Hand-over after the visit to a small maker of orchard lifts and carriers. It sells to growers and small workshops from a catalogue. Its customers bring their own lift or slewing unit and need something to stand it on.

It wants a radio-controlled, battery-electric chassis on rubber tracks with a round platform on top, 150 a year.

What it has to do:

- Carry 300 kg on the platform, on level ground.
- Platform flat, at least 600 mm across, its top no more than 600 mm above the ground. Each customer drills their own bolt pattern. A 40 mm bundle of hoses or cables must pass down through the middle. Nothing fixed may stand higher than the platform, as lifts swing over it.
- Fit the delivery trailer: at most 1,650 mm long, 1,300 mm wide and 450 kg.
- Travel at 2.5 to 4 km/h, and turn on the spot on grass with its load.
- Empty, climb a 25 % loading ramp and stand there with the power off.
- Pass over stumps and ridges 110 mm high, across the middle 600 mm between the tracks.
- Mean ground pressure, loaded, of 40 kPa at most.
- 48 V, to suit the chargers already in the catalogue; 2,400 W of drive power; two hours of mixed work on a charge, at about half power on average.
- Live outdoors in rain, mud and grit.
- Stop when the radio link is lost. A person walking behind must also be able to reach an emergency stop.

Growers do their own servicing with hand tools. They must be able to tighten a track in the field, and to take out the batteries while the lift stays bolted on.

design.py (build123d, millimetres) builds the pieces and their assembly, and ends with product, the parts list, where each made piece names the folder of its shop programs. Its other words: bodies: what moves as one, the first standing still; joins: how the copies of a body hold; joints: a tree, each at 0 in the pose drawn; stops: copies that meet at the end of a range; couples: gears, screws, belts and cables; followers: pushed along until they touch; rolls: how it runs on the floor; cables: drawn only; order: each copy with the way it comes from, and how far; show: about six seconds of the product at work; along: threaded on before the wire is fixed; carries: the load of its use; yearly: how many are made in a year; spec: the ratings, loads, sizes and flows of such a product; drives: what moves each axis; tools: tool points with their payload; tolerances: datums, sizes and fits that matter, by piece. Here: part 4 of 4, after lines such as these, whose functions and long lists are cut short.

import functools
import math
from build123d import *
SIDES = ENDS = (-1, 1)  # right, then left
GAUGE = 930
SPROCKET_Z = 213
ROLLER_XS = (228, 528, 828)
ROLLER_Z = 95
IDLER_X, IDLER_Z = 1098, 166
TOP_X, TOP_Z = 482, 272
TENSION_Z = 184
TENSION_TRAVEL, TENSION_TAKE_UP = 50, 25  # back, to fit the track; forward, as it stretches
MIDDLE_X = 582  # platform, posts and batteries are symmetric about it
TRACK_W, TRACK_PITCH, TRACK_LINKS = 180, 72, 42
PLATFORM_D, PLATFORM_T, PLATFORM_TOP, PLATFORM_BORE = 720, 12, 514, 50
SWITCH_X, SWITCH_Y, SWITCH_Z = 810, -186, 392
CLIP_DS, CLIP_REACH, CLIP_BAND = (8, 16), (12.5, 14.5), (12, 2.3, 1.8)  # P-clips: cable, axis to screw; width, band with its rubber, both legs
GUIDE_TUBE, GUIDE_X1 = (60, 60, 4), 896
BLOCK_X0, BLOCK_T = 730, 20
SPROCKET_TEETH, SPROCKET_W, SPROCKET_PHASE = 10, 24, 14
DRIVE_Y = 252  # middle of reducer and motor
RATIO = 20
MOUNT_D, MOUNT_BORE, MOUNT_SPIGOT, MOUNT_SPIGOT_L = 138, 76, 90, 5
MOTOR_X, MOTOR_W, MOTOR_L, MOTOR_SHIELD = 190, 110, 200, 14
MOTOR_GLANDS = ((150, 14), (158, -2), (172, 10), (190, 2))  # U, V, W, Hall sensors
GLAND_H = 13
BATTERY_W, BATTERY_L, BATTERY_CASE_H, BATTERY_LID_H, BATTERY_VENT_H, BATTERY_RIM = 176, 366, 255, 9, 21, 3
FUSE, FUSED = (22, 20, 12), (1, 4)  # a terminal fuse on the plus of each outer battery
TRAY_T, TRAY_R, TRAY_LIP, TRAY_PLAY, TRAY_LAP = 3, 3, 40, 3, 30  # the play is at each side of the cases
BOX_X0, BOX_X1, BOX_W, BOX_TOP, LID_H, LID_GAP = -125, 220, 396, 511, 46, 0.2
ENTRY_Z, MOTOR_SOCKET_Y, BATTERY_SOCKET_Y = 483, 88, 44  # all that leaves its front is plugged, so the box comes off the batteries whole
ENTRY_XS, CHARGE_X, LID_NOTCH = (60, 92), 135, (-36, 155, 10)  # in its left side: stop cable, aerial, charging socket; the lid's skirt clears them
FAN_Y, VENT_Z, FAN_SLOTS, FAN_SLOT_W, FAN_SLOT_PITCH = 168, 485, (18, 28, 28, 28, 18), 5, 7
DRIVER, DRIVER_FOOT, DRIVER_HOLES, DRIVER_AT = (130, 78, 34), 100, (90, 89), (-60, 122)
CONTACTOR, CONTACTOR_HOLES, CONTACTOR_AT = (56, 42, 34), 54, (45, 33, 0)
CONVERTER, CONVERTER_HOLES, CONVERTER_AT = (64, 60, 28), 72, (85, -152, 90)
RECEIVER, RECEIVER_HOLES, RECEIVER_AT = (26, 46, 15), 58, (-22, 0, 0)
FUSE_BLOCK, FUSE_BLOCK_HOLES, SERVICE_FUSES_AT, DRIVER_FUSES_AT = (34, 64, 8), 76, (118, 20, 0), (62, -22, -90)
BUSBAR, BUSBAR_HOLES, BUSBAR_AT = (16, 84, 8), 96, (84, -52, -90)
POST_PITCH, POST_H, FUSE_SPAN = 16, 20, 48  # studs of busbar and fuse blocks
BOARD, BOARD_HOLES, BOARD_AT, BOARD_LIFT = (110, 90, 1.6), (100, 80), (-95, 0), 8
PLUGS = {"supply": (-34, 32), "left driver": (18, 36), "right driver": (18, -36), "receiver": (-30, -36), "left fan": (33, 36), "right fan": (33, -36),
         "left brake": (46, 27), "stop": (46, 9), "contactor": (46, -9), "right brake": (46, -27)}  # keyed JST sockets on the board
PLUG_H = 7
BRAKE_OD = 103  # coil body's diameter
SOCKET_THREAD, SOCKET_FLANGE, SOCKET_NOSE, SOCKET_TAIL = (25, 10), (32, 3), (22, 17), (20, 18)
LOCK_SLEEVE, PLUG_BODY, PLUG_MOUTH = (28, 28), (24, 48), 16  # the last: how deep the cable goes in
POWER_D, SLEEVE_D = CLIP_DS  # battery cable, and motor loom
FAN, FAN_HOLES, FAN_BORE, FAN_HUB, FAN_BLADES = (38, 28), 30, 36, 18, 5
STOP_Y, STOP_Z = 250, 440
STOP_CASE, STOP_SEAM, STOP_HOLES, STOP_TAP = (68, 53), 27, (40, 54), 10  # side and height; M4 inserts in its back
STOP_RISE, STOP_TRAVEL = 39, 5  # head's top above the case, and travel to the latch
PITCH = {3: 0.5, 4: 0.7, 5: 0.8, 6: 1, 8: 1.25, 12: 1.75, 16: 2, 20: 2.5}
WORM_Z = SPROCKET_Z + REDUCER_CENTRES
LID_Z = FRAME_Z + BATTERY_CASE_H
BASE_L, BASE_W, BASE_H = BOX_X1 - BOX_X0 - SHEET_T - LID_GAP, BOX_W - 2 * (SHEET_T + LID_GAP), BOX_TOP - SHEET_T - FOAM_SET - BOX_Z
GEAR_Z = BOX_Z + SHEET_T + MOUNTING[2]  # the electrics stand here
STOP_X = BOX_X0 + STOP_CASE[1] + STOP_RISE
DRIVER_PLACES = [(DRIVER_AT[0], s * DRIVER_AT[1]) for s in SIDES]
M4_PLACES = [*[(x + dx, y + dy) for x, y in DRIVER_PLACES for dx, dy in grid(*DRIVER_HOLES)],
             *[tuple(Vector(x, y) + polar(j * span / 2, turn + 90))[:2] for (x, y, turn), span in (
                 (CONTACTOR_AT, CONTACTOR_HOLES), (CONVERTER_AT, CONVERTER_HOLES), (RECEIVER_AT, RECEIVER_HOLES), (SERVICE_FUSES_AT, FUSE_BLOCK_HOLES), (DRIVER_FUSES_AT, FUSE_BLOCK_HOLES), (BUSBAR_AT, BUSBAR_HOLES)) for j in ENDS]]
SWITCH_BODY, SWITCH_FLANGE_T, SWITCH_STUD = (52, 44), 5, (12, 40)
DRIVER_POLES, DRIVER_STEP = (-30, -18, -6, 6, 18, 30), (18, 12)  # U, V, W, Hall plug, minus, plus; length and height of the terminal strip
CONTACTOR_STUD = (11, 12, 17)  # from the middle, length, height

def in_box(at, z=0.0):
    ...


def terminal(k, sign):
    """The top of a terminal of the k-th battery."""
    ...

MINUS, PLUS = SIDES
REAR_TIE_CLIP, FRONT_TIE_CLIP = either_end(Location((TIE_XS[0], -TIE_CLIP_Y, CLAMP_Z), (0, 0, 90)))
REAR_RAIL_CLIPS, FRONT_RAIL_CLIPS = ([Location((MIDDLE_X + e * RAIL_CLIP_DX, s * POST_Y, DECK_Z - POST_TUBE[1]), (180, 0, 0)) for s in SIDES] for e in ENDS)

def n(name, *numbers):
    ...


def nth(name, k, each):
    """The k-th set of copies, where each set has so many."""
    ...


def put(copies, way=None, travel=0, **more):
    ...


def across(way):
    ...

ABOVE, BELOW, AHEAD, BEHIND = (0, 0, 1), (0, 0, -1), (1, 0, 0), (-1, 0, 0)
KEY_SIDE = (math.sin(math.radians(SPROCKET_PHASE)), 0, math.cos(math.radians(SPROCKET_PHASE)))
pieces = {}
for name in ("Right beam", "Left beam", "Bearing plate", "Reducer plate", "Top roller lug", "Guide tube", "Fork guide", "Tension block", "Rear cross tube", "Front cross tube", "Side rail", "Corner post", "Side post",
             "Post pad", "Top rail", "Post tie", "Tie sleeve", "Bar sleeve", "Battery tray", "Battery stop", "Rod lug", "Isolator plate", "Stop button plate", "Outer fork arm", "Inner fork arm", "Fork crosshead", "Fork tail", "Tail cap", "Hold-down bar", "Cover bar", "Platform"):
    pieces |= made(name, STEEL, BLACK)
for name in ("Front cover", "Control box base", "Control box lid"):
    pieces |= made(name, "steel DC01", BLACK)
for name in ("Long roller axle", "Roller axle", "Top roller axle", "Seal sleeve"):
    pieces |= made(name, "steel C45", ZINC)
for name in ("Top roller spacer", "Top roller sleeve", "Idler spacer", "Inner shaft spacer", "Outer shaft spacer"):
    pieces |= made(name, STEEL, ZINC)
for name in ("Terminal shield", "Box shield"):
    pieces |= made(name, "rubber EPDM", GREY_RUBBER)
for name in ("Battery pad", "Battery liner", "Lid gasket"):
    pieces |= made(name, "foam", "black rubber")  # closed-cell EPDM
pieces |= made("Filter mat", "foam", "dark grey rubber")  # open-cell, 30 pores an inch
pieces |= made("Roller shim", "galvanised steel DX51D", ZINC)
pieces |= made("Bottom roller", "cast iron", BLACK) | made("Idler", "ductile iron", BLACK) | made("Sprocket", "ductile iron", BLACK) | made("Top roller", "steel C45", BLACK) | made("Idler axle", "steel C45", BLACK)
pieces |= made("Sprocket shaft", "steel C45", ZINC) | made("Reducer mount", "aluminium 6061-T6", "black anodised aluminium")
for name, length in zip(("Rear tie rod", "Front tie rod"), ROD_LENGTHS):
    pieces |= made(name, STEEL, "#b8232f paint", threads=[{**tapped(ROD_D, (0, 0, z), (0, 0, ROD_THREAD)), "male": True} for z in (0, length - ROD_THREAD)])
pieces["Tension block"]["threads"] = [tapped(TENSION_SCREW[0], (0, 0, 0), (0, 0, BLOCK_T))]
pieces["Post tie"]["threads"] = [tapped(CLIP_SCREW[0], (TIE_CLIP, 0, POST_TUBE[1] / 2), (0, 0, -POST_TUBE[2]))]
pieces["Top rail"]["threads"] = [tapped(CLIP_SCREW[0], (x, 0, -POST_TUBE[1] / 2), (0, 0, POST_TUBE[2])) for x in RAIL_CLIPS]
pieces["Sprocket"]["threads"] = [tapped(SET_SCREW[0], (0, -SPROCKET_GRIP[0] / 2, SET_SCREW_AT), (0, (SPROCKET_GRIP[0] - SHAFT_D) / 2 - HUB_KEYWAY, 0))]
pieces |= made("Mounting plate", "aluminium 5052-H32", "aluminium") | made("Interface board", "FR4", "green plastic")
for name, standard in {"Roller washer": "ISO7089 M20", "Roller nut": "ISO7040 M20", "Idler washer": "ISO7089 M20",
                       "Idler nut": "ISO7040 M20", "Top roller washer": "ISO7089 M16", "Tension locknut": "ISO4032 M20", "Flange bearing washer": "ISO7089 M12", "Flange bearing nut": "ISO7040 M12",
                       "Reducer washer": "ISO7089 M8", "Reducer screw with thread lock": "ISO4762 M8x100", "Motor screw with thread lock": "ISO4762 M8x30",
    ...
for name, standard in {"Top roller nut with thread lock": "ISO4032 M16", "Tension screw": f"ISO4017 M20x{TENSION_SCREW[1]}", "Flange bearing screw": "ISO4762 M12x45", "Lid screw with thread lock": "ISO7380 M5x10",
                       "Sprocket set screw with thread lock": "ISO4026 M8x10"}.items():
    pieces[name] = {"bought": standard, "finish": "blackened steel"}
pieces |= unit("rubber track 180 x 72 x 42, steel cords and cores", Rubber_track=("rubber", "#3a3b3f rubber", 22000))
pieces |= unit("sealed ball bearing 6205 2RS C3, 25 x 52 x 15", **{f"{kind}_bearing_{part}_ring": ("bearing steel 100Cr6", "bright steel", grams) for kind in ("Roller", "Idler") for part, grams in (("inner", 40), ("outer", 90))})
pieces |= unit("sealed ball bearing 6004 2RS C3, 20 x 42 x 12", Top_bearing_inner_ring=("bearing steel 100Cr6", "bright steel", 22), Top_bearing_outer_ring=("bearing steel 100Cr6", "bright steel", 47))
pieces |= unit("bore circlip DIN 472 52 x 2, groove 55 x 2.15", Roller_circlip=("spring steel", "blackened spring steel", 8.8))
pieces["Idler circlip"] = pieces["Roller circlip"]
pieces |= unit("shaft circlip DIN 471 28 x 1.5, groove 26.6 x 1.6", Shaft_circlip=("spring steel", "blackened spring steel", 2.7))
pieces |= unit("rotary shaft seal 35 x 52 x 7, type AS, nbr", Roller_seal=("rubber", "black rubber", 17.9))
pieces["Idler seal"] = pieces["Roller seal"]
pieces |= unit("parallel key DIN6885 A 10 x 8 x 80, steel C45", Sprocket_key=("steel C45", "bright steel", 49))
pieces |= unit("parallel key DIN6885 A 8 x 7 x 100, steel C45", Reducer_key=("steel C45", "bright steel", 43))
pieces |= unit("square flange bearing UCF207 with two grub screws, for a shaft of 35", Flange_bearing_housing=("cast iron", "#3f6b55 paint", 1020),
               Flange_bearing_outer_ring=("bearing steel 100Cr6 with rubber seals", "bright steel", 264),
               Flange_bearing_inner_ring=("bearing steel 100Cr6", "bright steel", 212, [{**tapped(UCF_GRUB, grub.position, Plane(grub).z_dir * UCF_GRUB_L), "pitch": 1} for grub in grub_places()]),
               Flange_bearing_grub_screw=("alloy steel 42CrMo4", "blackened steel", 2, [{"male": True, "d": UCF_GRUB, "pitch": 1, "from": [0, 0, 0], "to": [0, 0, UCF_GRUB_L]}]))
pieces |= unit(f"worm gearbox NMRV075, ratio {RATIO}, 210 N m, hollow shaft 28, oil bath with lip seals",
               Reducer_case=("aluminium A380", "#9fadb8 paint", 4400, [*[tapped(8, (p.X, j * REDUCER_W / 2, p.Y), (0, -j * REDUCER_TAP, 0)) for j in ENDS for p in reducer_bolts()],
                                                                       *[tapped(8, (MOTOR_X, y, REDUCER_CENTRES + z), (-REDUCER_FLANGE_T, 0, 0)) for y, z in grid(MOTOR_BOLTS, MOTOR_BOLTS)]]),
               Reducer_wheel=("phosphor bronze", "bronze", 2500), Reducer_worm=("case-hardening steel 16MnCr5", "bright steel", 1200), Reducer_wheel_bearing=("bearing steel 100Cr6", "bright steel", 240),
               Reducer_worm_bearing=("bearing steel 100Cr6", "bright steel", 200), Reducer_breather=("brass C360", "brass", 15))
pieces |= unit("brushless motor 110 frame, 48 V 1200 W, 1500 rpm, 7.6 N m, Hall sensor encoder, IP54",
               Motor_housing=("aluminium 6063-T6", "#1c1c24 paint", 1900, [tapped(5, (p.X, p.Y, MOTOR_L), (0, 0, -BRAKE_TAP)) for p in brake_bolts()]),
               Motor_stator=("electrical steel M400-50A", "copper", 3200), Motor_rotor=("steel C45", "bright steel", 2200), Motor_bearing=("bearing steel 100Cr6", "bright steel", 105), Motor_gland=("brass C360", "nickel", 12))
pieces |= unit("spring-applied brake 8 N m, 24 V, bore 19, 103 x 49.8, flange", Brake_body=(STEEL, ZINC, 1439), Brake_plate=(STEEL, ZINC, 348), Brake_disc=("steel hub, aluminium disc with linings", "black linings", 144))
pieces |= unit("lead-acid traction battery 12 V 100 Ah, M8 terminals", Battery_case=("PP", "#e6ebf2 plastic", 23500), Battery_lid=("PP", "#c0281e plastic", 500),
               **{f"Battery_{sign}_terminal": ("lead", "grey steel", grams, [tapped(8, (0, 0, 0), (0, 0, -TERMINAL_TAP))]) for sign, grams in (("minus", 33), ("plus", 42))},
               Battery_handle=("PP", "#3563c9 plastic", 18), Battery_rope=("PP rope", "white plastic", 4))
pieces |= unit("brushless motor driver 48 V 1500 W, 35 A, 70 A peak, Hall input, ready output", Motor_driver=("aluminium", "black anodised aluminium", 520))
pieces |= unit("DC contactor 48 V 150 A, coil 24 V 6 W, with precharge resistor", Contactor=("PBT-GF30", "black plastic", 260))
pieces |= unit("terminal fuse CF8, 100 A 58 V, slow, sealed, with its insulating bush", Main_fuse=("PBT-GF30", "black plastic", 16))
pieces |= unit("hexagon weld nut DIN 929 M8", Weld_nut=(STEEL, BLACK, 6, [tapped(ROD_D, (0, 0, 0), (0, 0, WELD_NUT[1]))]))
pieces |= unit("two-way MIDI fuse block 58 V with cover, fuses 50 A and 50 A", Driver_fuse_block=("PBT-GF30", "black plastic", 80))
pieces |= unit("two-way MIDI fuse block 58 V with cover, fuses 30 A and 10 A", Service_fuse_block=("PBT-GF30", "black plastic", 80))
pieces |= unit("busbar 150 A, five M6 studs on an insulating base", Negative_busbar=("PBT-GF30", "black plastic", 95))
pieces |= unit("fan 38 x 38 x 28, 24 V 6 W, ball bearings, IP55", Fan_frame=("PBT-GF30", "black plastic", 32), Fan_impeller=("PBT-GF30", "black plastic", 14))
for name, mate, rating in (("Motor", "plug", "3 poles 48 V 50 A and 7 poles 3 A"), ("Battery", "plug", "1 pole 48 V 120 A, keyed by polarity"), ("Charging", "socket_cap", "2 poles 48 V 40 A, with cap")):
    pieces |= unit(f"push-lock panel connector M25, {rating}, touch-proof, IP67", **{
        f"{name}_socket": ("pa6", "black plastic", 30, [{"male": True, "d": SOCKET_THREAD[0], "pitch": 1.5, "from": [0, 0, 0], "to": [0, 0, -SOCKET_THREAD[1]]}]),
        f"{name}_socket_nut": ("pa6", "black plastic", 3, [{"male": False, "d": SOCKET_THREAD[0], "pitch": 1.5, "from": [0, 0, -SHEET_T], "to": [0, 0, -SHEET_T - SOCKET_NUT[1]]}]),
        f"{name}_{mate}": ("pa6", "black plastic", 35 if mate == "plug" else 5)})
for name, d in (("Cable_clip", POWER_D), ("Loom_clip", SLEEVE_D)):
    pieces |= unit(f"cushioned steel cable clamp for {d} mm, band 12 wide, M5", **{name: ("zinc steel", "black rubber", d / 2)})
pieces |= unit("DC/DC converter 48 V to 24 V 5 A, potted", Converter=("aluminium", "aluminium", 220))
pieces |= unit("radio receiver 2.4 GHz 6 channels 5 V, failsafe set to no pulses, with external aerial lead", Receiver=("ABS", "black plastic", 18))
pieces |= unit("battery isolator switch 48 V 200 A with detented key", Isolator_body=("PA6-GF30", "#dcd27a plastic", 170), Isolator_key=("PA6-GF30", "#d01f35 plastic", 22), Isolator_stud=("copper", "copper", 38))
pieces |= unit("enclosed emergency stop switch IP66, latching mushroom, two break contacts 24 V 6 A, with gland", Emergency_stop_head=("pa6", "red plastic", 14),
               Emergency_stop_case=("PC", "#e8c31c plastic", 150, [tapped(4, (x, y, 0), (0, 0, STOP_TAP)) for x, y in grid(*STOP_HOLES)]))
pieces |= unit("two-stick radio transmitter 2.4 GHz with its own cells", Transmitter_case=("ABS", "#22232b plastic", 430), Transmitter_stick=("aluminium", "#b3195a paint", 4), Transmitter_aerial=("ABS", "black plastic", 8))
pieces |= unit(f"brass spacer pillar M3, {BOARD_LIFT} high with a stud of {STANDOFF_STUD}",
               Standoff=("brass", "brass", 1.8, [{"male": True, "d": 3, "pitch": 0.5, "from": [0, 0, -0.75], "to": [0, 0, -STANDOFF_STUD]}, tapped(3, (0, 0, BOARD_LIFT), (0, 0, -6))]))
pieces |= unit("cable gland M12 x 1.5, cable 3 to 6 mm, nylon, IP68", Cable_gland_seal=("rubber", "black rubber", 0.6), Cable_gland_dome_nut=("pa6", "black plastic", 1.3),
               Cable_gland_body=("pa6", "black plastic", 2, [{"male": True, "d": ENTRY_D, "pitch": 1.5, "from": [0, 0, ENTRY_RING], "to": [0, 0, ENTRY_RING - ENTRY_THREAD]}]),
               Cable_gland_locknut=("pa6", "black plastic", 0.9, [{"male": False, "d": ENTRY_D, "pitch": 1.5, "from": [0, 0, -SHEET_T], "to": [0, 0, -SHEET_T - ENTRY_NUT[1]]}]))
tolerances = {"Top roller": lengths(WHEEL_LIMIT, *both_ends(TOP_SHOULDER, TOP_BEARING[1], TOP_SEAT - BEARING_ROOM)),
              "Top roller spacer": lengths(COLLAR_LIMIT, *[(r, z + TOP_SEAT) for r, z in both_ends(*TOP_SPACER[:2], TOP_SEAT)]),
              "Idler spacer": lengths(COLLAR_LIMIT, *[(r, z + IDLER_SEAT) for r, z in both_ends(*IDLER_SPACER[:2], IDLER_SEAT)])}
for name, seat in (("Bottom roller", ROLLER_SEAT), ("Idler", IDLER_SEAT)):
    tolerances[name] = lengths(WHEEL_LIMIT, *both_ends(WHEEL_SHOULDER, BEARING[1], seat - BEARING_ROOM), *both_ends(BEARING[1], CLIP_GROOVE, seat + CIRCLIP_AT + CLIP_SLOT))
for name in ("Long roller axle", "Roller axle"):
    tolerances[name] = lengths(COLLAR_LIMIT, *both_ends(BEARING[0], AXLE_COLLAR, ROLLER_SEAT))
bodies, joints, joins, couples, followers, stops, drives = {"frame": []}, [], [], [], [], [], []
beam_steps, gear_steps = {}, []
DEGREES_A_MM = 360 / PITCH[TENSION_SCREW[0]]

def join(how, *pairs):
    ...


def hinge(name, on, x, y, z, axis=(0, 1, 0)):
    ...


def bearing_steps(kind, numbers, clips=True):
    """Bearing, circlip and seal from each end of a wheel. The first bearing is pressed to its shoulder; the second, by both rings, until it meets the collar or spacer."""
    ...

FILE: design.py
for k, (s, side) in enumerate(zip(SIDES, ("right", "left")), 1):
    y, beam, both = s * GAUGE / 2, f"{side.capitalize()} beam-1", (2 * k - 1, 2 * k)
    track, sprocket, shaft = f"Rubber track-{k}", f"Sprocket-{k}", f"Sprocket shaft-{k}"
    outboard, inboard = across(s), across(-s)

    # MIG fillet welds; their beads aren't drawn
    join("weld", *[(piece, beam) for piece in (f"Bearing plate-{k}", f"Reducer plate-{k}", f"Guide tube-{k}", *n("Fork guide", *both), *n("Top roller lug", *both), "Front cross tube-1")], (f"Tension block-{k}", f"Guide tube-{k}"),
         ("Rear cross tube-1", f"Reducer plate-{k}"), (f"Side rail-{k}", "Rear cross tube-1"), (f"Side rail-{k}", "Front cross tube-1"), (f"Side post-{k}", f"Side rail-{k}"), (f"Post pad-{k}", f"Side post-{k}"),
         (f"Corner post-{k}", "Rear cross tube-1"), (f"Corner post-{k + 2}", "Front cross tube-1"), ("Post tie-1", f"Corner post-{k}"), ("Post tie-2", f"Corner post-{k + 2}"),
         *[(f"Top rail-{k}", post) for post in n("Corner post", k, k + 2)], *[("Platform-1", piece) for piece in (f"Top rail-{k}", f"Post pad-{k}")],
         (f"Outer fork arm-{k}", f"Fork crosshead-{k}"), (f"Inner fork arm-{k}", f"Fork crosshead-{k}"), (f"Fork tail-{k}", f"Fork crosshead-{k}"), (f"Tail cap-{k}", f"Fork tail-{k}"))
    beam_steps[side] = [put(beam), {"group": f"{side} guide", "steps": [put(f"Guide tube-{k}"), put(f"Tension block-{k}", BEHIND, 30)]}, put(f"@{side} guide", BELOW, 150),
                        put(n("Fork guide", *both), AHEAD, 40), put(f"Bearing plate-{k}", outboard, 20), put(f"Reducer plate-{k}", inboard, 20), put(n("Top roller lug", *both), ABOVE, 30)]

    # Sprocket, reducer, motor and brake
    bodies[f"{side} sprocket"] = [f"{name}-{k}" for name in ("Sprocket", "Sprocket shaft", "Sprocket key", "Sprocket set screw with thread lock", "Reducer key", "Inner shaft spacer", "Outer shaft spacer", "Shaft circlip", "Flange bearing inner ring", "Reducer wheel")]
    bodies[f"{side} sprocket"] += n("Flange bearing grub screw", *both)
    bodies[f"{side} motor"] = [f"{name}-{k}" for name in ("Motor rotor", "Reducer worm", "Brake disc")]
    hinge(f"{side} sprocket", "frame", 0, y, SPROCKET_Z)
    hinge(f"{side} motor", "frame", MOTOR_X, s * DRIVE_Y, WORM_Z, AHEAD)
    couples.append({"follows": f"{side} motor", "drive": f"{side} sprocket", "ratio": -RATIO, "between": [f"Reducer worm-{k}", f"Reducer wheel-{k}"], "unit": True})  # a right-handed worm
    drives.append({"joint": f"{side} sprocket", "by": [f"Motor stator-{k}", f"Motor rotor-{k}"], "rated": 120, "peak": 240, "speed": 450, "brake": True})
    join("snap", (f"Shaft circlip-{k}", shaft))
    gear_steps += [
        {"group": f"{side} drive", "steps": [
            put([*n("Reducer case", k), *n("Reducer wheel", k), *n("Reducer worm", k), *n("Reducer breather", k), *n("Reducer wheel bearing", *both), *n("Reducer worm bearing", *both)]),
            put([*n("Motor housing", k), *n("Motor stator", k), *n("Motor rotor", k), *n("Motor bearing", *both), *nth("Motor gland", k, 4)], AHEAD, 60), put(nth("Motor screw with thread lock", k, 4), AHEAD, 240),
            put([f"Brake body-{k}", f"Brake plate-{k}", f"Brake disc-{k}"], AHEAD, 40), put(nth("Brake screw with thread lock", k, 3), AHEAD, 70), put(f"Reducer mount-{k}", outboard, 20)]},
        put(f"@{side} drive", path=[[0, -s * (MOUNT_SPIGOT_L + 1), 0], [0, 0, 110], [-600, 0, 0]]), put(nth("Reducer washer", k, 8), path=[[0, s * 20, 0], [-200, 0, 0]]),
        put(nth("Reducer screw with thread lock", k, 8), path=[[0, s * 105, 0], [-200, 0, 0]]),
        put(f"Inner shaft spacer-{k}", path=[[0, s * 95, 0], [-200, 0, 0]]), put(sprocket, BEHIND, 300),
        {"group": f"{side} shaft", "steps": [put(shaft), put([f"Sprocket key-{k}", f"Reducer key-{k}"], KEY_SIDE, 15)]},
        put(f"@{side} shaft", outboard, 400), put(f"Shaft circlip-{k}", inboard, 12), put(f"Sprocket set screw with thread lock-{k}", KEY_SIDE, 14), put(f"Outer shaft spacer-{k}", outboard, 110),
        put([f"Flange bearing {part}-{k}" for part in ("housing", "outer ring", "inner ring")] + n("Flange bearing grub screw", *both), outboard, 60), put(nth("Flange bearing washer", k, 4), outboard, 20),
        put(nth("Flange bearing screw", k, 4), outboard, 55), put(nth("Flange bearing nut", k, 4), path=[[0, -s * 22, 0], [-200, 0, 0]])]

    # Bottom rollers
    for i, x in enumerate(ROLLER_XS):
        m, name = 3 * k - 2 + i, f"{side} roller {i + 1}"
        roller, ends = f"Bottom roller-{m}", (2 * m - 1, 2 * m)
        axle = f"Roller axle-{2 * k - 2 + i}" if i else f"Long roller axle-{k}"
        bodies[name] = [roller, *[f"Roller {part}-{j}" for part in ("bearing outer ring", "circlip", "seal") for j in ends]]
        hinge(name, "frame", x, y, ROLLER_Z)
        couples.append({"follows": name, "drive": f"{side} sprocket", "between": [roller, sprocket], "belt": track})
        for j in ends:
            join("press", (f"Roller bearing outer ring-{j}", roller), (f"Roller seal-{j}", roller))
            join("snap", (f"Roller circlip-{j}", roller))
        first, *rest = bearing_steps("Roller", ends)
        gear_steps += [{"group": name, "steps": [put(roller), first, put(axle, across(1), 200), *rest, *[put(f"{part}-{j}", across(e), 60) for e, j in zip(ENDS, ends) for part in ("Seal sleeve", "Roller shim")]]},
                       put(f"@{name}", BELOW, 100), *[put(f"Roller {part}-{j}", across(e), 32) for e, j in zip(ENDS, ends) for part in ("washer", "nut")]]  # tightened to 100 N m

    # Top roller
    name, roller = f"{side} top roller", f"Top roller-{k}"
    bodies[name] = [roller, *n("Top bearing outer ring", *both)]
    hinge(name, "frame", TOP_X, y, TOP_Z)
    couples.append({"follows": name, "drive": f"{side} sprocket", "between": [roller, sprocket], "belt": track})
    join("press", *[(f"Top bearing outer ring-{j}", roller) for j in both])
    first, second = bearing_steps("Top", both, False)
    gear_steps += [{"group": name, "steps": [put(roller), first, put(f"Top roller spacer-{k}", across(1), 30), second]}, put(f"@{name}", ABOVE, 100), put(n("Top roller sleeve", *both), ABOVE, 60),
                   put(f"Top roller axle-{k}", outboard, 160), *[put(f"Top roller {part}-{j}", across(e), 25) for e, j in zip(ENDS, both) for part in ("washer", "nut with thread lock")]]

    # Idler, fork and tension screw; the track's pull keeps the fork on the screw
    name, idler, fork, screw, locknut = f"{side} idler", f"Idler-{k}", f"{side} tension", f"{side} tension screw", f"{side} tension locknut"
    sleeve = f"Seal sleeve-{4 * len(ROLLER_XS) + k}"
    bodies[fork] = [*[f"{part}-{k}" for part in ("Outer fork arm", "Inner fork arm", "Fork crosshead", "Fork tail", "Tail cap", "Idler axle", "Idler spacer", "Idler washer", "Idler nut")],
                    *n("Idler bearing inner ring", *both), sleeve]
    bodies[name] = [idler, *[f"Idler {part}-{j}" for part in ("bearing outer ring", "circlip", "seal") for j in both]]
    bodies |= {screw: [f"Tension screw-{k}"], locknut: [f"Tension locknut-{k}"]}
    thread, slackened = {"type": "screw", "at": [BLOCK_X0, y, TENSION_Z], "axis": list(AHEAD), "pitch": PITCH[20]}, -DEGREES_A_MM * (TENSION_TAKE_UP + 2)
    # A new track is taut at 0; as it wears and stretches, the idler follows it forward
    joints += [{"name": screw, **thread, "on": "frame", "moves": screw, "range": [-DEGREES_A_MM * TENSION_TRAVEL, DEGREES_A_MM * TENSION_TAKE_UP], "after": {locknut: slackened},
                "holds_by": [f"Tension locknut-{k}", f"Tension block-{k}"]},
               {"name": locknut, **thread, "on": screw, "moves": locknut, "range": [slackened, 0]},
               {"name": fork, "type": "slide", "on": "frame", "moves": fork, "at": [GUIDE_X1, y, TENSION_Z], "axis": list(AHEAD), "range": [-TENSION_TRAVEL, TENSION_TAKE_UP], "comes_out": True}]
    hinge(name, fork, IDLER_X, y, IDLER_Z)
    followers.append({"joint": fork, "between": [f"Tail cap-{k}", f"Tension screw-{k}"], "toward": -1})
    stops += [{"joint": fork, "at": -TENSION_TRAVEL, "between": [f"Tail cap-{k}", f"Tension block-{k}"]}, {"joint": locknut, "at": 0, "between": [f"Tension locknut-{k}", f"Tension block-{k}"]}]
    couples.append({"follows": name, "drive": f"{side} sprocket", "between": [idler, sprocket], "belt": track})
    for j in both:
        join("press", (f"Idler bearing outer ring-{j}", idler), (f"Idler seal-{j}", idler))
        join("snap", (f"Idler circlip-{j}", idler))
    steps = bearing_steps("Idler", both)
    gear_steps += [
        {"group": name, "steps": [put(idler), *steps[:3], put(f"Idler spacer-{k}", across(1), 60), *steps[3:], put(sleeve, inboard, 20)]},
        {"group": fork, "steps": [put(f"Fork crosshead-{k}"), put(f"Fork tail-{k}", BEHIND, 20), put(f"Tail cap-{k}", BEHIND, 20), put(f"Outer fork arm-{k}", outboard, 20), put(f"Inner fork arm-{k}", inboard, 20),
                                  put(f"@{name}", AHEAD, 200), put(f"Idler axle-{k}", outboard, 130), put(f"Idler washer-{k}", inboard, 32), put(f"Idler nut-{k}", inboard, 32)]},
        {"group": screw, "steps": [put(f"Tension screw-{k}"), put(f"Tension locknut-{k}", AHEAD, 100)]}, put(f"@{screw}", path=[[-75, 0, 0], [0, 0, 100]]), put(f"@{fork}", AHEAD, 200),
        put(track, in_place="wound")]  # it is endless, and is levered over the wheels with the idler drawn back

join("weld", ("Battery tray-1", "Rear cross tube-1"), ("Battery tray-2", "Front cross tube-1"), *[(f"Battery stop-{k}", f"Battery tray-{k}") for k in (1, 2)], ("Rod lug-1", "Battery tray-1"), ("Rod lug-2", "Battery tray-2"),
     ("Isolator plate-1", "Platform-1"), ("Stop button plate-1", "Control box base-1"), ("Hold-down bar-1", "Control box base-1"), ("Cover bar-1", "Front cover-1"), ("Weld nut-1", "Bar sleeve-2"), ("Weld nut-2", "Cover bar-1"),
     *[seam for k in (1, 2) for seam in ((f"Tie sleeve-{k}", f"Post tie-{k}"), (f"Bar sleeve-{k}", "Hold-down bar-1"))])
join("press", *[(copy, "Control box base-1") for copy in nth("Clinch nut", 1, 4) + nth("Clinch stud", 1, 4)])
join("glue", *[(copy, "Control box base-1") for copy in n("Box shield", 1, 2) + n("Filter mat", 1, 2)], ("Battery pad-1", "Hold-down bar-1"), ("Battery pad-2", "Cover bar-1"), ("Lid gasket-1", "Control box lid-1"),
     *[(copy, "Front cover-1") for copy in n("Terminal shield", 1, 2)], *[seat for k in (1, 2) for seat in ((f"Battery liner-{k}", f"Battery tray-{k}"), (f"Battery liner-{k + 2}", f"Battery stop-{k}"))])
join("rests", ("Transmitter case-1", "Control box lid-1"))

bodies |= {"isolator": ["Isolator key-1"], "stop button": ["Emergency stop head-1"]}
joints += [{"name": "isolator", "type": "hinge", "on": "frame", "moves": "isolator", "at": [SWITCH_X, SWITCH_Y, SWITCH_Z], "axis": list(AHEAD), "range": [0, 90], "holds_by": ["Isolator key-1", "Isolator body-1"]},
           {"name": "stop button", "type": "slide", "on": "frame", "moves": "stop button", "at": [BOX_X0, STOP_Y, STOP_Z], "axis": list(AHEAD), "range": [0, STOP_TRAVEL],
            "holds_by": ["Emergency stop head-1", "Emergency stop case-1"]}]


def battery(k):
    return [f"Battery case-{k}", f"Battery lid-{k}", f"Battery minus terminal-{k}", f"Battery plus terminal-{k}", *[copy for part in ("handle", "rope") for copy in nth(f"Battery {part}", k, 2)]]


def rod_steps(k, end):
    """A tie rod is hung on its bar first, with the jam nut set to the batteries' height."""
    rod = f"{end} tie rod"
    return [{"group": rod, "steps": [put(f"{rod}-1"), put(f"Rod stop nut-{k}", ABOVE, 60), put(f"Rod jam nut-{k}", BELOW, 40)]}, put(f"@{rod}", BELOW, 50), put(f"Clamp washer-{k}", ABOVE, 40), put(f"Clamp nut-{k}", ABOVE, 40)]


# The frame, the forks, the box and the cover are painted after welding, before anything is screwed, pressed or glued to them
order = [
    *beam_steps["right"], put(["Rear cross tube-1", "Front cross tube-1"], across(1), 30), {"group": "left beam", "steps": beam_steps["left"]}, put("@left beam", across(1), 30),
    put(n("Side rail", 1, 2), ABOVE, 100), put("Battery tray-1", BEHIND, 60), put("Battery tray-2", AHEAD, 60), put(n("Battery stop", 1, 2), ABOVE, 100), put("Rod lug-1", BEHIND, 20), put("Rod lug-2", AHEAD, 20),
    put(nth("Corner post", 1, 4) + n("Side post", 1, 2), ABOVE, 30), put(n("Post pad", 1, 2), ABOVE, 30), put(n("Post tie", 1, 2), ABOVE, 120), put(n("Tie sleeve", 1, 2), ABOVE, 50),
    put(n("Top rail", 1, 2), ABOVE, 60), put("Platform-1", ABOVE, 30),
    put("Isolator plate-1", across(-1), 200),
    *gear_steps,
    put(["Isolator body-1", "Isolator key-1", *n("Isolator stud", 1, 2)], path=[[45, 0, 0], [0, -200, 0]]), put(n("Isolator screw", 1, 2), path=[[25, 0, 0], [0, -200, 0]]), put(n("Isolator nut", 1, 2), BEHIND, 20),
    put(["Loom clip-1", "Cable clip-1"], ABOVE, 15), put(n("Loom clip", 2, 3) + n("Cable clip", 2, 3), BELOW, 30),  # they are closed round their cables
    put(n("Clip screw with nylon patch", 1, 4), ABOVE, 15), put(n("Clip screw with nylon patch", 2, 3, 5, 6), BELOW, 30),
    put(nth("Battery liner", 1, 4), ABOVE, 60), *[put(battery(k), path=[[0, 0, TRAY_LIP + 5], [e * 500, 0, 0]]) for k, e in ((2, -1), (1, -1), (3, 1), (4, 1))],
    put(nth("Terminal bolt", 1, 6), ABOVE, 40), put(n("Main fuse", 1, 2), ABOVE, 40), put(n("Fuse bolt", 1, 2), ABOVE, 40),
    {"group": "front cover", "steps": [put("Front cover-1"), put("Cover bar-1", BELOW, 90), put("Weld nut-2", ABOVE, 20), put(["Battery pad-2", *n("Terminal shield", 1, 2)], BELOW, 90), *rod_steps(2, "Front")]},
    put("@front cover", path=[[0, 0, 8], [90, 0, 0], [0, 0, 150]]),
    {"group": "control box", "steps": [
        put("Hold-down bar-1"), put(n("Bar sleeve", 1, 2), ABOVE, 30), put(["Control box base-1", "Weld nut-1"], ABOVE, 20), put("Stop button plate-1", across(1), 20),
        put(nth("Clinch stud", 1, 4), BELOW, 25), *[put(nth("Clinch nut", k, 2), across(-s), 10) for k, s in enumerate(SIDES, 1)],
        put(n("Box shield", 1, 2) + ["Battery pad-1"], BELOW, 20), put(n("Filter mat", 1, 2), ABOVE, 50),
        put(n("Motor socket", 1, 2) + n("Battery socket", 1, 2), AHEAD, 20), put(n("Motor socket nut", 1, 2) + n("Battery socket nut", 1, 2), path=[[-17, 0, 0], [0, 0, 50]]),
        *[put([f"Cable gland {part}-{k}" for part in ("body", "seal", "dome nut")], across(1), 15) for k in (1, 2)], put(["Charging socket-1", "Charging socket cap-1"], across(1), 20),
        put([*n("Cable gland locknut", 1, 2), "Charging socket nut-1"], path=[[0, -17, 0], [0, 0, 50]]), put("Mounting plate-1", ABOVE, 60), put(nth("Plate nut", 1, 4), ABOVE, 50),
        *[put([f"Fan frame-{k}", f"Fan impeller-{k}"], ABOVE, 50) for k in (1, 2)], put(nth("Fan screw", 1, 4), AHEAD, 40), put(nth("Fan nut", 1, 4), path=[[-6, 0, 0], [0, 0, 20]]),
        put([*n("Motor driver", 1, 2), "Contactor-1", "Converter-1", "Receiver-1", "Service fuse block-1", "Driver fuse block-1", "Negative busbar-1", *nth("Standoff", 1, 4)], ABOVE, 50),
        put(nth("Electrics screw with nylon patch", 1, len(M4_PLACES)), ABOVE, 50), put("Interface board-1", ABOVE, 40), put(nth("Board screw with thread lock", 1, 4), ABOVE, 40),
        put(["Emergency stop case-1", "Emergency stop head-1"], BEHIND, 30), put(nth("Stop screw with nylon patch", 1, 4), AHEAD, 20), *rod_steps(1, "Rear")]},
    put("@control box", path=[[0, 0, 3], [-500, 0, 0]]),
    *[put(f"{bar} bolt with nylon patch-1", path=[[0, 0, -85], [-e * 150, 0, 0], [0, 0, -400]]) for e, bar in zip(ENDS, ("Bar", "Cover"))],
    put(n("Rod foot nut", 1, 2), BELOW, 40),  # it draws the bar down until the jam nut lies on the lug
    put(n("Motor plug", 1, 2) + n("Battery plug", 1, 2), path=[[100, 0, 0], [0, 0, -100]]),
    {"group": "lid", "steps": [put("Control box lid-1"), put("Lid gasket-1", BELOW, 60)]}, put("@lid", ABOVE, 60),  # after the wiring
    *[put(nth("Lid screw with thread lock", k, 2), across(s), 15) for k, s in enumerate(SIDES, 1)],
    put(["Transmitter case-1", *n("Transmitter stick", 1, 2), *n("Transmitter aerial", 1, 2)], ABOVE, 30),
]

# Rails; neither pole is joined to the frame
#   48 V   four 12 V 100 Ah batteries in series: minus of 1, plus of 1 > minus of 2, plus of 2 > minus of 3, plus of 3 > minus of 4, plus of 4; 16 mm2
#          a 100 A fuse sits on the plus of 1 and of 4, so that each pair's leads are fused at their source
#          plus of 4 > isolator > plug > service fuse block > contactor > driver fuse block; minus of 1 > plug > busbar, one stud for each return; 70 A, 140 A peak
#          driver fuse block: 50 A to each driver, 6 mm2; 35 A, 70 A for 10 s
#          service fuse block: 30 A to the capped charging socket, 6 mm2, and 10 A to the converter, 2.5 mm2; the isolator cuts both
#   24 V   converter, 5 A > interface board; brakes 2 x 1 A on 0.75 mm2; contactor coil 0.25 A and fans 2 x 0.25 A on 0.33 mm2
#   5 V    regulator on the board, 1 A > its controller and the receiver
# Users
#   motors         phases U, V, W (yellow, blue, green; 6 mm2) and a five-core Hall cable, each from its own driver through its plug
#   drivers        speed, direction and enable from the board, and a ready line back, five cores each
#   brakes         one two-core lead each, through the motor's plug, from a MOSFET on the board; they hold without current, and as soon as their driver isn't ready
#   contactor      a two-core lead from a MOSFET on the board
#   fans           a two-core lead each from the board; they run while the isolator is on
#   stop button    four cores: one break contact feeds the contactor coil and both brakes, and the controller watches the other; it restarts only from the transmitter's switch
#   receiver       5 V and three channels (steer, drive, start); its aerial lead leaves the box; its pulses stop when the link is lost
#   link relay     on the board, 24 V 5 A, in series with the stop button's contact for the contactor coil and both brakes, 2.25 A
#                  a retriggerable timer without firmware opens it 0.5 s after the drive channel's last pulse, and resets the controller
# The board's controller mixes the channels, times the brakes, and stops on loss of signal
# The cables' lugs, their rubber boots, the small plugs and the board's components aren't drawn
LINK_D, PHASE_D, CORD_D, WIRE_D, TIE_D = 5, 4.5, 4, 3, 2
BEND = 3.3  # least radius, in diameters
BLACK_LEAD, RED_LEAD, CORE_COLOURS = "black rubber", "#c4202c rubber", ("#e3cf2a rubber", "#2457c5 rubber", "#159a7c rubber", "black rubber")
POST_Z, LEDGE_Y = LID_Z + BATTERY_LID_H + 6, 159  # leads lie on the lids, between vent cover and handle
CORE_TURNS = {"right": (180, 108, 252, 36, 324), "left": (144, 216, 72, 288, 0)}  # round the middle of a loom, from its front
LOW, LUGS, OVER, PLUG_TOP, ROOF = (GEAR_Z + z for z in (3, 16, 25, 30, 35))  # the levels at which leads cross in the box


def rounded(r, *corners):
    """Points and headings along straights and arcs; a corner's fourth number is its own radius."""
    points = [Vector(*tuple(corner)[:3]) for corner in corners]
    ways = [(b - a).normalized() for a, b in zip(points, points[1:])]
    path = [(points[0], ways[0])]
    for corner, point, a, b in zip(corners[1:], points[1:], ways, ways[1:]):
        radius, angle, axis = (*corner, r)[3], a.get_angle(b), Axis((0, 0, 0), a.cross(b))
        spoke, steps = a.cross(axis.direction) * radius, math.ceil(angle / 25)
        centre = point - a * radius * math.tan(math.radians(angle / 2)) - spoke
        path += [(centre + spoke.rotate(axis, angle * k / steps), a.rotate(axis, angle * k / steps)) for k in range(steps + 1)]
    return [*path, (points[-1], ways[-1])]


def cable(d, finish, path):
    return {"d": d, "finish": finish, "through": [["frame", list(p), list(way)] for p, way in path]}


def lead(d, finish, *corners):
    return cable(d, finish, rounded(BEND * d, *corners))


def tie(point, way, tail):
    """A cable tie round what passes a point, and its loose end."""
    plane, r = Plane(point, x_dir=Vector(*way).cross(Vector(*tail)).cross(Vector(*way)), z_dir=way), (SLEEVE_D + TIE_D) / 2 + 0.5
    corners = ((0, r, -1), (r, r, -1), (r, -r, 0), (-r, -r, 1), (-r, r, 2), (Vector(*tail).length, r, 2))
    return cable(TIE_D, "white plastic", rounded(r - 0.5, *[plane.from_local_coords(p) for p in corners]))


def post(k, sign, way):
    """Between the lug on a terminal of the k-th battery and the ledge ahead of it or behind."""
    x, y, z = terminal(k, sign).position
    return [(x + way * 7, y + math.copysign(7, y), z + FUSE[2] if sign == PLUS and k in FUSED else POST_Z), (x + way * 32, math.copysign(LEDGE_Y, y), POST_Z)]


def clip_axis(place, d):
    return (place * Pos(-CLIP_REACH[CLIP_DS.index(d)], 0, CLIP_BAND[1] + d / 2)).position


def boxed(at, dx, dy, z):
    return tuple((in_box(at, z - GEAR_Z) * Pos(dx, dy)).position)


def plug(name, z=PLUG_TOP):
    """From a socket on the board upward."""
    return [boxed(BOARD_AT, *PLUGS[name], level) for level in (GEAR_Z + BOARD_LIFT + BOARD[2] + PLUG_H, z)]


def pole(s, k, ahead=17):
    """Into a pole of a driver's terminal strip, from the front."""
    return [boxed(DRIVER_PLACES[s > 0], DRIVER[0] / 2 - 4.5 + dx, DRIVER_POLES[k], LUGS) for dx in (ahead, 0)]


def stud(k):
    return boxed(BUSBAR_AT, 0, (2 - k) * POST_PITCH, STUD_Z)


def fused(block, i=0):
    """The common stud of a fuse block, or one of the two behind its fuses."""
    return boxed(block, i * POST_PITCH / 2, -FUSE_SPAN / 2 if i else FUSE_SPAN / 2, STUD_Z)


def inside(y, dz=0.0, behind=12):
    """From the tail of a socket in the front wall."""
    return [(BOX_X1 - SOCKET_TAIL[1] - dx, y, ENTRY_Z + dz) for dx in (0, behind)]


def outside(y, ahead):
    """From the mouth of a plug on the front wall."""
    return [(BOX_X1 + PLUG_BODY[1] + dx, y, ENTRY_Z) for dx in (-PLUG_MOUTH, ahead)]


STUD_Z = GEAR_Z + POST_H
CONTACTOR_OUT, CONTACTOR_IN = (boxed(CONTACTOR_AT, CONTACTOR[0] / 2 + CONTACTOR_STUD[1], j * CONTACTOR_STUD[0], GEAR_Z + CONTACTOR_STUD[2]) for j in ENDS)
ISOLATOR_OUT, ISOLATOR_IN = (SWITCH_X - SWITCH_STUD[1], SWITCH_Y - SWITCH_STUD[0], SWITCH_Z), (SWITCH_X - SWITCH_STUD[1] + 3, SWITCH_Y + SWITCH_STUD[0], SWITCH_Z + 5)
(_, REAR_Y, REAR_Z), (_, FRONT_Y, FRONT_Z), (CROSS_X, _, CROSS_Z) = clip_axis(REAR_TIE_CLIP, SLEEVE_D), clip_axis(FRONT_TIE_CLIP, POWER_D), clip_axis(FRONT_RAIL_CLIPS[0], POWER_D)
UPPER_Z, LOWER_Z = REAR_Z + POWER_D / 2, REAR_Z - POWER_D / 2  # two cables share the clip on the rear tie
CHARGE_Y, STOP_GLAND_X, AERIAL_TIP = BASE_W / 2 - SOCKET_TAIL[1], STOP_X - STOP_SEAM / 2, (248, 218, 475)

cables = [
    lead(POWER_D, BLACK_LEAD, *post(1, PLUS, 1), *post(2, MINUS, -1)[::-1]),
    lead(POWER_D, BLACK_LEAD, post(2, PLUS, 1)[0], (246, -118, 432), (252, REAR_Y, LOWER_Z), (314, REAR_Y, LOWER_Z), (332, -78, 393), (410, -92, 383, 100), (470, -84, 377, 150), (640, -30, 368, 500), (790, 50, 415, 200),
         (845, FRONT_Y, FRONT_Z), (908, FRONT_Y, FRONT_Z), (922, 122, 424), post(3, MINUS, -1)[0]),
    lead(POWER_D, BLACK_LEAD, *post(3, PLUS, 1), *post(4, MINUS, -1)[::-1]),
    lead(POWER_D, RED_LEAD, *post(4, PLUS, -1), (860, LEDGE_Y, POST_Z, 100), (CROSS_X, 172, CROSS_Z), (CROSS_X, -168, CROSS_Z), ISOLATOR_IN),
    lead(POWER_D, BLACK_LEAD, ISOLATOR_OUT, (735, ISOLATOR_OUT[1], SWITCH_Z, 60), (630, -122, 402, 150), (540, -110, 379, 200), (455, -100, 370, 200), (335, -88, 386), (335, 20, 378, 40),
         *outside(BATTERY_SOCKET_Y, 67)[::-1]),
    lead(POWER_D, BLACK_LEAD, post(1, MINUS, 1)[0], (72, -125, 441), (205, REAR_Y, 440), (245, REAR_Y, UPPER_Z), (346, REAR_Y, UPPER_Z), (346, -32, 495), (312, -32, 495), *outside(-BATTERY_SOCKET_Y, 12)[::-1]),
    tie((380, -89.5, 383.5), AHEAD, (0, -8, 28)),

    # In the control box
    lead(POWER_D, RED_LEAD, *inside(BATTERY_SOCKET_Y), fused(SERVICE_FUSES_AT)),
    lead(POWER_D, RED_LEAD, fused(SERVICE_FUSES_AT), CONTACTOR_IN),
    lead(POWER_D, RED_LEAD, CONTACTOR_OUT, fused(DRIVER_FUSES_AT)),
    lead(POWER_D, BLACK_LEAD, *inside(-BATTERY_SOCKET_Y), stud(0)),
    lead(LINK_D, RED_LEAD, fused(DRIVER_FUSES_AT, 1), *pole(-1, 5)),
    lead(LINK_D, RED_LEAD, fused(DRIVER_FUSES_AT, -1), (57, 0, OVER), (57, 62, OVER), (88, 92, OVER), (88, 152, OVER), *pole(1, 5, 12)),
    lead(LINK_D, BLACK_LEAD, stud(4), *pole(-1, 4)),
    lead(LINK_D, BLACK_LEAD, stud(2), (143, -34, OVER), (143, 125, OVER), *pole(1, 4, 60)),
    lead(LINK_D, RED_LEAD, (CHARGE_X + 4, CHARGE_Y, ENTRY_Z), (CHARGE_X + 4, 167, ENTRY_Z), (175, 125, PLUG_TOP), (175, 14, PLUG_TOP), fused(SERVICE_FUSES_AT, 1)),
    lead(LINK_D, BLACK_LEAD, (CHARGE_X - 4, CHARGE_Y, ENTRY_Z), (CHARGE_X - 4, 165, ENTRY_Z), (151, 135, PLUG_TOP), (151, -34, PLUG_TOP), stud(1)),
    lead(CORD_D, RED_LEAD, fused(SERVICE_FUSES_AT, -1), (158, -30, PLUG_TOP), (158, -90, PLUG_TOP), boxed(CONVERTER_AT, CONVERTER[0] / 2, -22, STUD_Z)),
    lead(CORD_D, BLACK_LEAD, stud(3), (117, -80, OVER), boxed(CONVERTER_AT, CONVERTER[0] / 2, 17, STUD_Z)),
    lead(CORD_D, BLACK_LEAD, boxed(CONVERTER_AT, CONVERTER[0] / 2, 0, STUD_Z), (134, -92, ROOF), *plug("supply", ROOF)[::-1]),
    lead(WIRE_D, BLACK_LEAD, *plug("contactor"), (40, -9, PLUG_TOP), (48, 22, 481), boxed(CONTACTOR_AT, -CONTACTOR[0] / 2, -11, 481)),
    lead(CORD_D, BLACK_LEAD, *plug("receiver"), (-40, 0, PLUG_TOP), *[boxed(RECEIVER_AT, 0, 0, z) for z in (PLUG_TOP, GEAR_Z + RECEIVER[2])]),
    lead(LINK_D, BLACK_LEAD, *plug("stop", ROOF), (ENTRY_XS[0], 90, ROOF), (ENTRY_XS[0], 156, ROOF), (ENTRY_XS[0], 177, ENTRY_Z), (ENTRY_XS[0], 240, ENTRY_Z), (40, STOP_Y, 366, 30),
         *[(STOP_GLAND_X, STOP_Y, z) for z in (366, STOP_Z - STOP_CASE[0] / 2)]),
    lead(WIRE_D, BLACK_LEAD, *[boxed(RECEIVER_AT, 6, 18, z) for z in (GEAR_Z + RECEIVER[2], PLUG_TOP)], (ENTRY_XS[1] + 8, 115, PLUG_TOP), (ENTRY_XS[1] + 8, 150, PLUG_TOP), (ENTRY_XS[1], 176, ENTRY_Z),
         (ENTRY_XS[1], 226, ENTRY_Z), (225, 226, 478), AERIAL_TIP),
    lead(1.5, BLACK_LEAD, AERIAL_TIP, (256, 203, 478), (243, 203, 488), (244, 203, 502), (256, 203, 498)),  # its bare end curls up beside the lid
]
for s, side, clip in zip(SIDES, ("right", "left"), REAR_RAIL_CLIPS):
    x, _, z = clip_axis(clip, SLEEVE_D)
    loom = rounded(BEND * SLEEVE_D, (360, s * 236, 408), (x, s * 203, z), (x, s * 52, z), *outside(s * MOTOR_SOCKET_Y, 18)[::-1])
    cables += [cable(SLEEVE_D, BLACK_LEAD, loom), tie(*loom[2], (34, -s * 20, 24))]  # a sleeve over the five leads
    ends = [[(MOTOR_X + dx, s * DRIVE_Y + dy, WORM_Z + MOTOR_W / 2 + dz) for dz in (0, GLAND_H + 8)] for dx, dy in MOTOR_GLANDS]
    ends.append([(MOTOR_X + MOTOR_L + 29, s * DRIVE_Y, WORM_Z + BRAKE_OD / 2 + dz) for dz in (-3, 14)])
    for end, finish, turn in zip(ends, (*CORE_COLOURS, BLACK_LEAD), CORE_TURNS[side]):
        core = [(p + (way.cross(Vector(*ABOVE)).normalized() * -s * PHASE_D).rotate(Axis((0, 0, 0), way), s * turn), way) for p, way in loom]
        (mouth, way), d = core[0], CORD_D if end is ends[-1] else PHASE_D
        cables.append(cable(d, finish, rounded(BEND * d, *end, mouth - way * 10, mouth)[:-1] + core))
    for k, finish in enumerate(CORE_COLOURS):  # from here on in the box
        cables.append(lead(PHASE_D, finish, *inside(s * MOTOR_SOCKET_Y + 5 * (k - 1.5), 2, 92 - 6 * s * (k - 1.5)), *pole(s, k, 22)))
    cables += [lead(CORD_D, BLACK_LEAD, *inside(s * MOTOR_SOCKET_Y, -5), (150, s * 70, 478), (52, s * 70, 478), (18, s * 44, PLUG_TOP), *plug(f"{side} brake")[::-1]),
               lead(CORD_D, BLACK_LEAD, *plug(f"{side} driver"), (-60, s * 64, PLUG_TOP), (-95, s * 76, STUD_Z), *[boxed(DRIVER_PLACES[s > 0], dx - DRIVER[0] / 2, 0, GEAR_Z + 14) for dx in (-19, 5)]),
               lead(WIRE_D, BLACK_LEAD, (200, s * (FAN_Y - FAN[0] / 2), LOW), (200, s * 112, LOW), (150, s * 77, LOW), (80, s * 77, LOW), (40, s * 60, LOW), (4, s * 54, PLUG_TOP), *plug(f"{side} fan")[::-1])]


def drive(right, left, seconds):
    """Both sprockets to so many turns, and the chassis as far as the tracks carry it."""
    return {"move": {"right sprocket": 360 * right, "left sprocket": 360 * left, "roll": (right + left) / 2 * SPROCKET_TEETH * TRACK_PITCH}, "seconds": seconds}

product = {
    "name": "Radio-controlled tracked mobile robot chassis with a round platform",
    "yearly": 150,
    "pieces": pieces,
    "tolerances": tolerances,
    "bodies": bodies,
    "joins": joins,
    "joints": joints,
    "stops": stops,
    "couples": couples,
    "followers": followers,
    "drives": drives,
    "rolls": {"along": [1, 0, 0], "wheels": []},
    "tools": [{"on": "Platform-1", "at": [MIDDLE_X, 0, PLATFORM_TOP], "payload_kg": 300}],
    "carries": [{"on": ["Platform-1"], "newtons": 3000}],
    "cables": cables,
    "order": order,
    "show": [drive(1, 1, 2), drive(0.5, 0.5, 1), drive(1, 0, 1), drive(0.5, 0.5, 1), drive(0, 0, 1)],
    "spec": {"grams": 360000, "volts": 48, "watts": 2400, "run_hours": 2, "use": "vehicle, outdoor", "rpm": 1500},
}
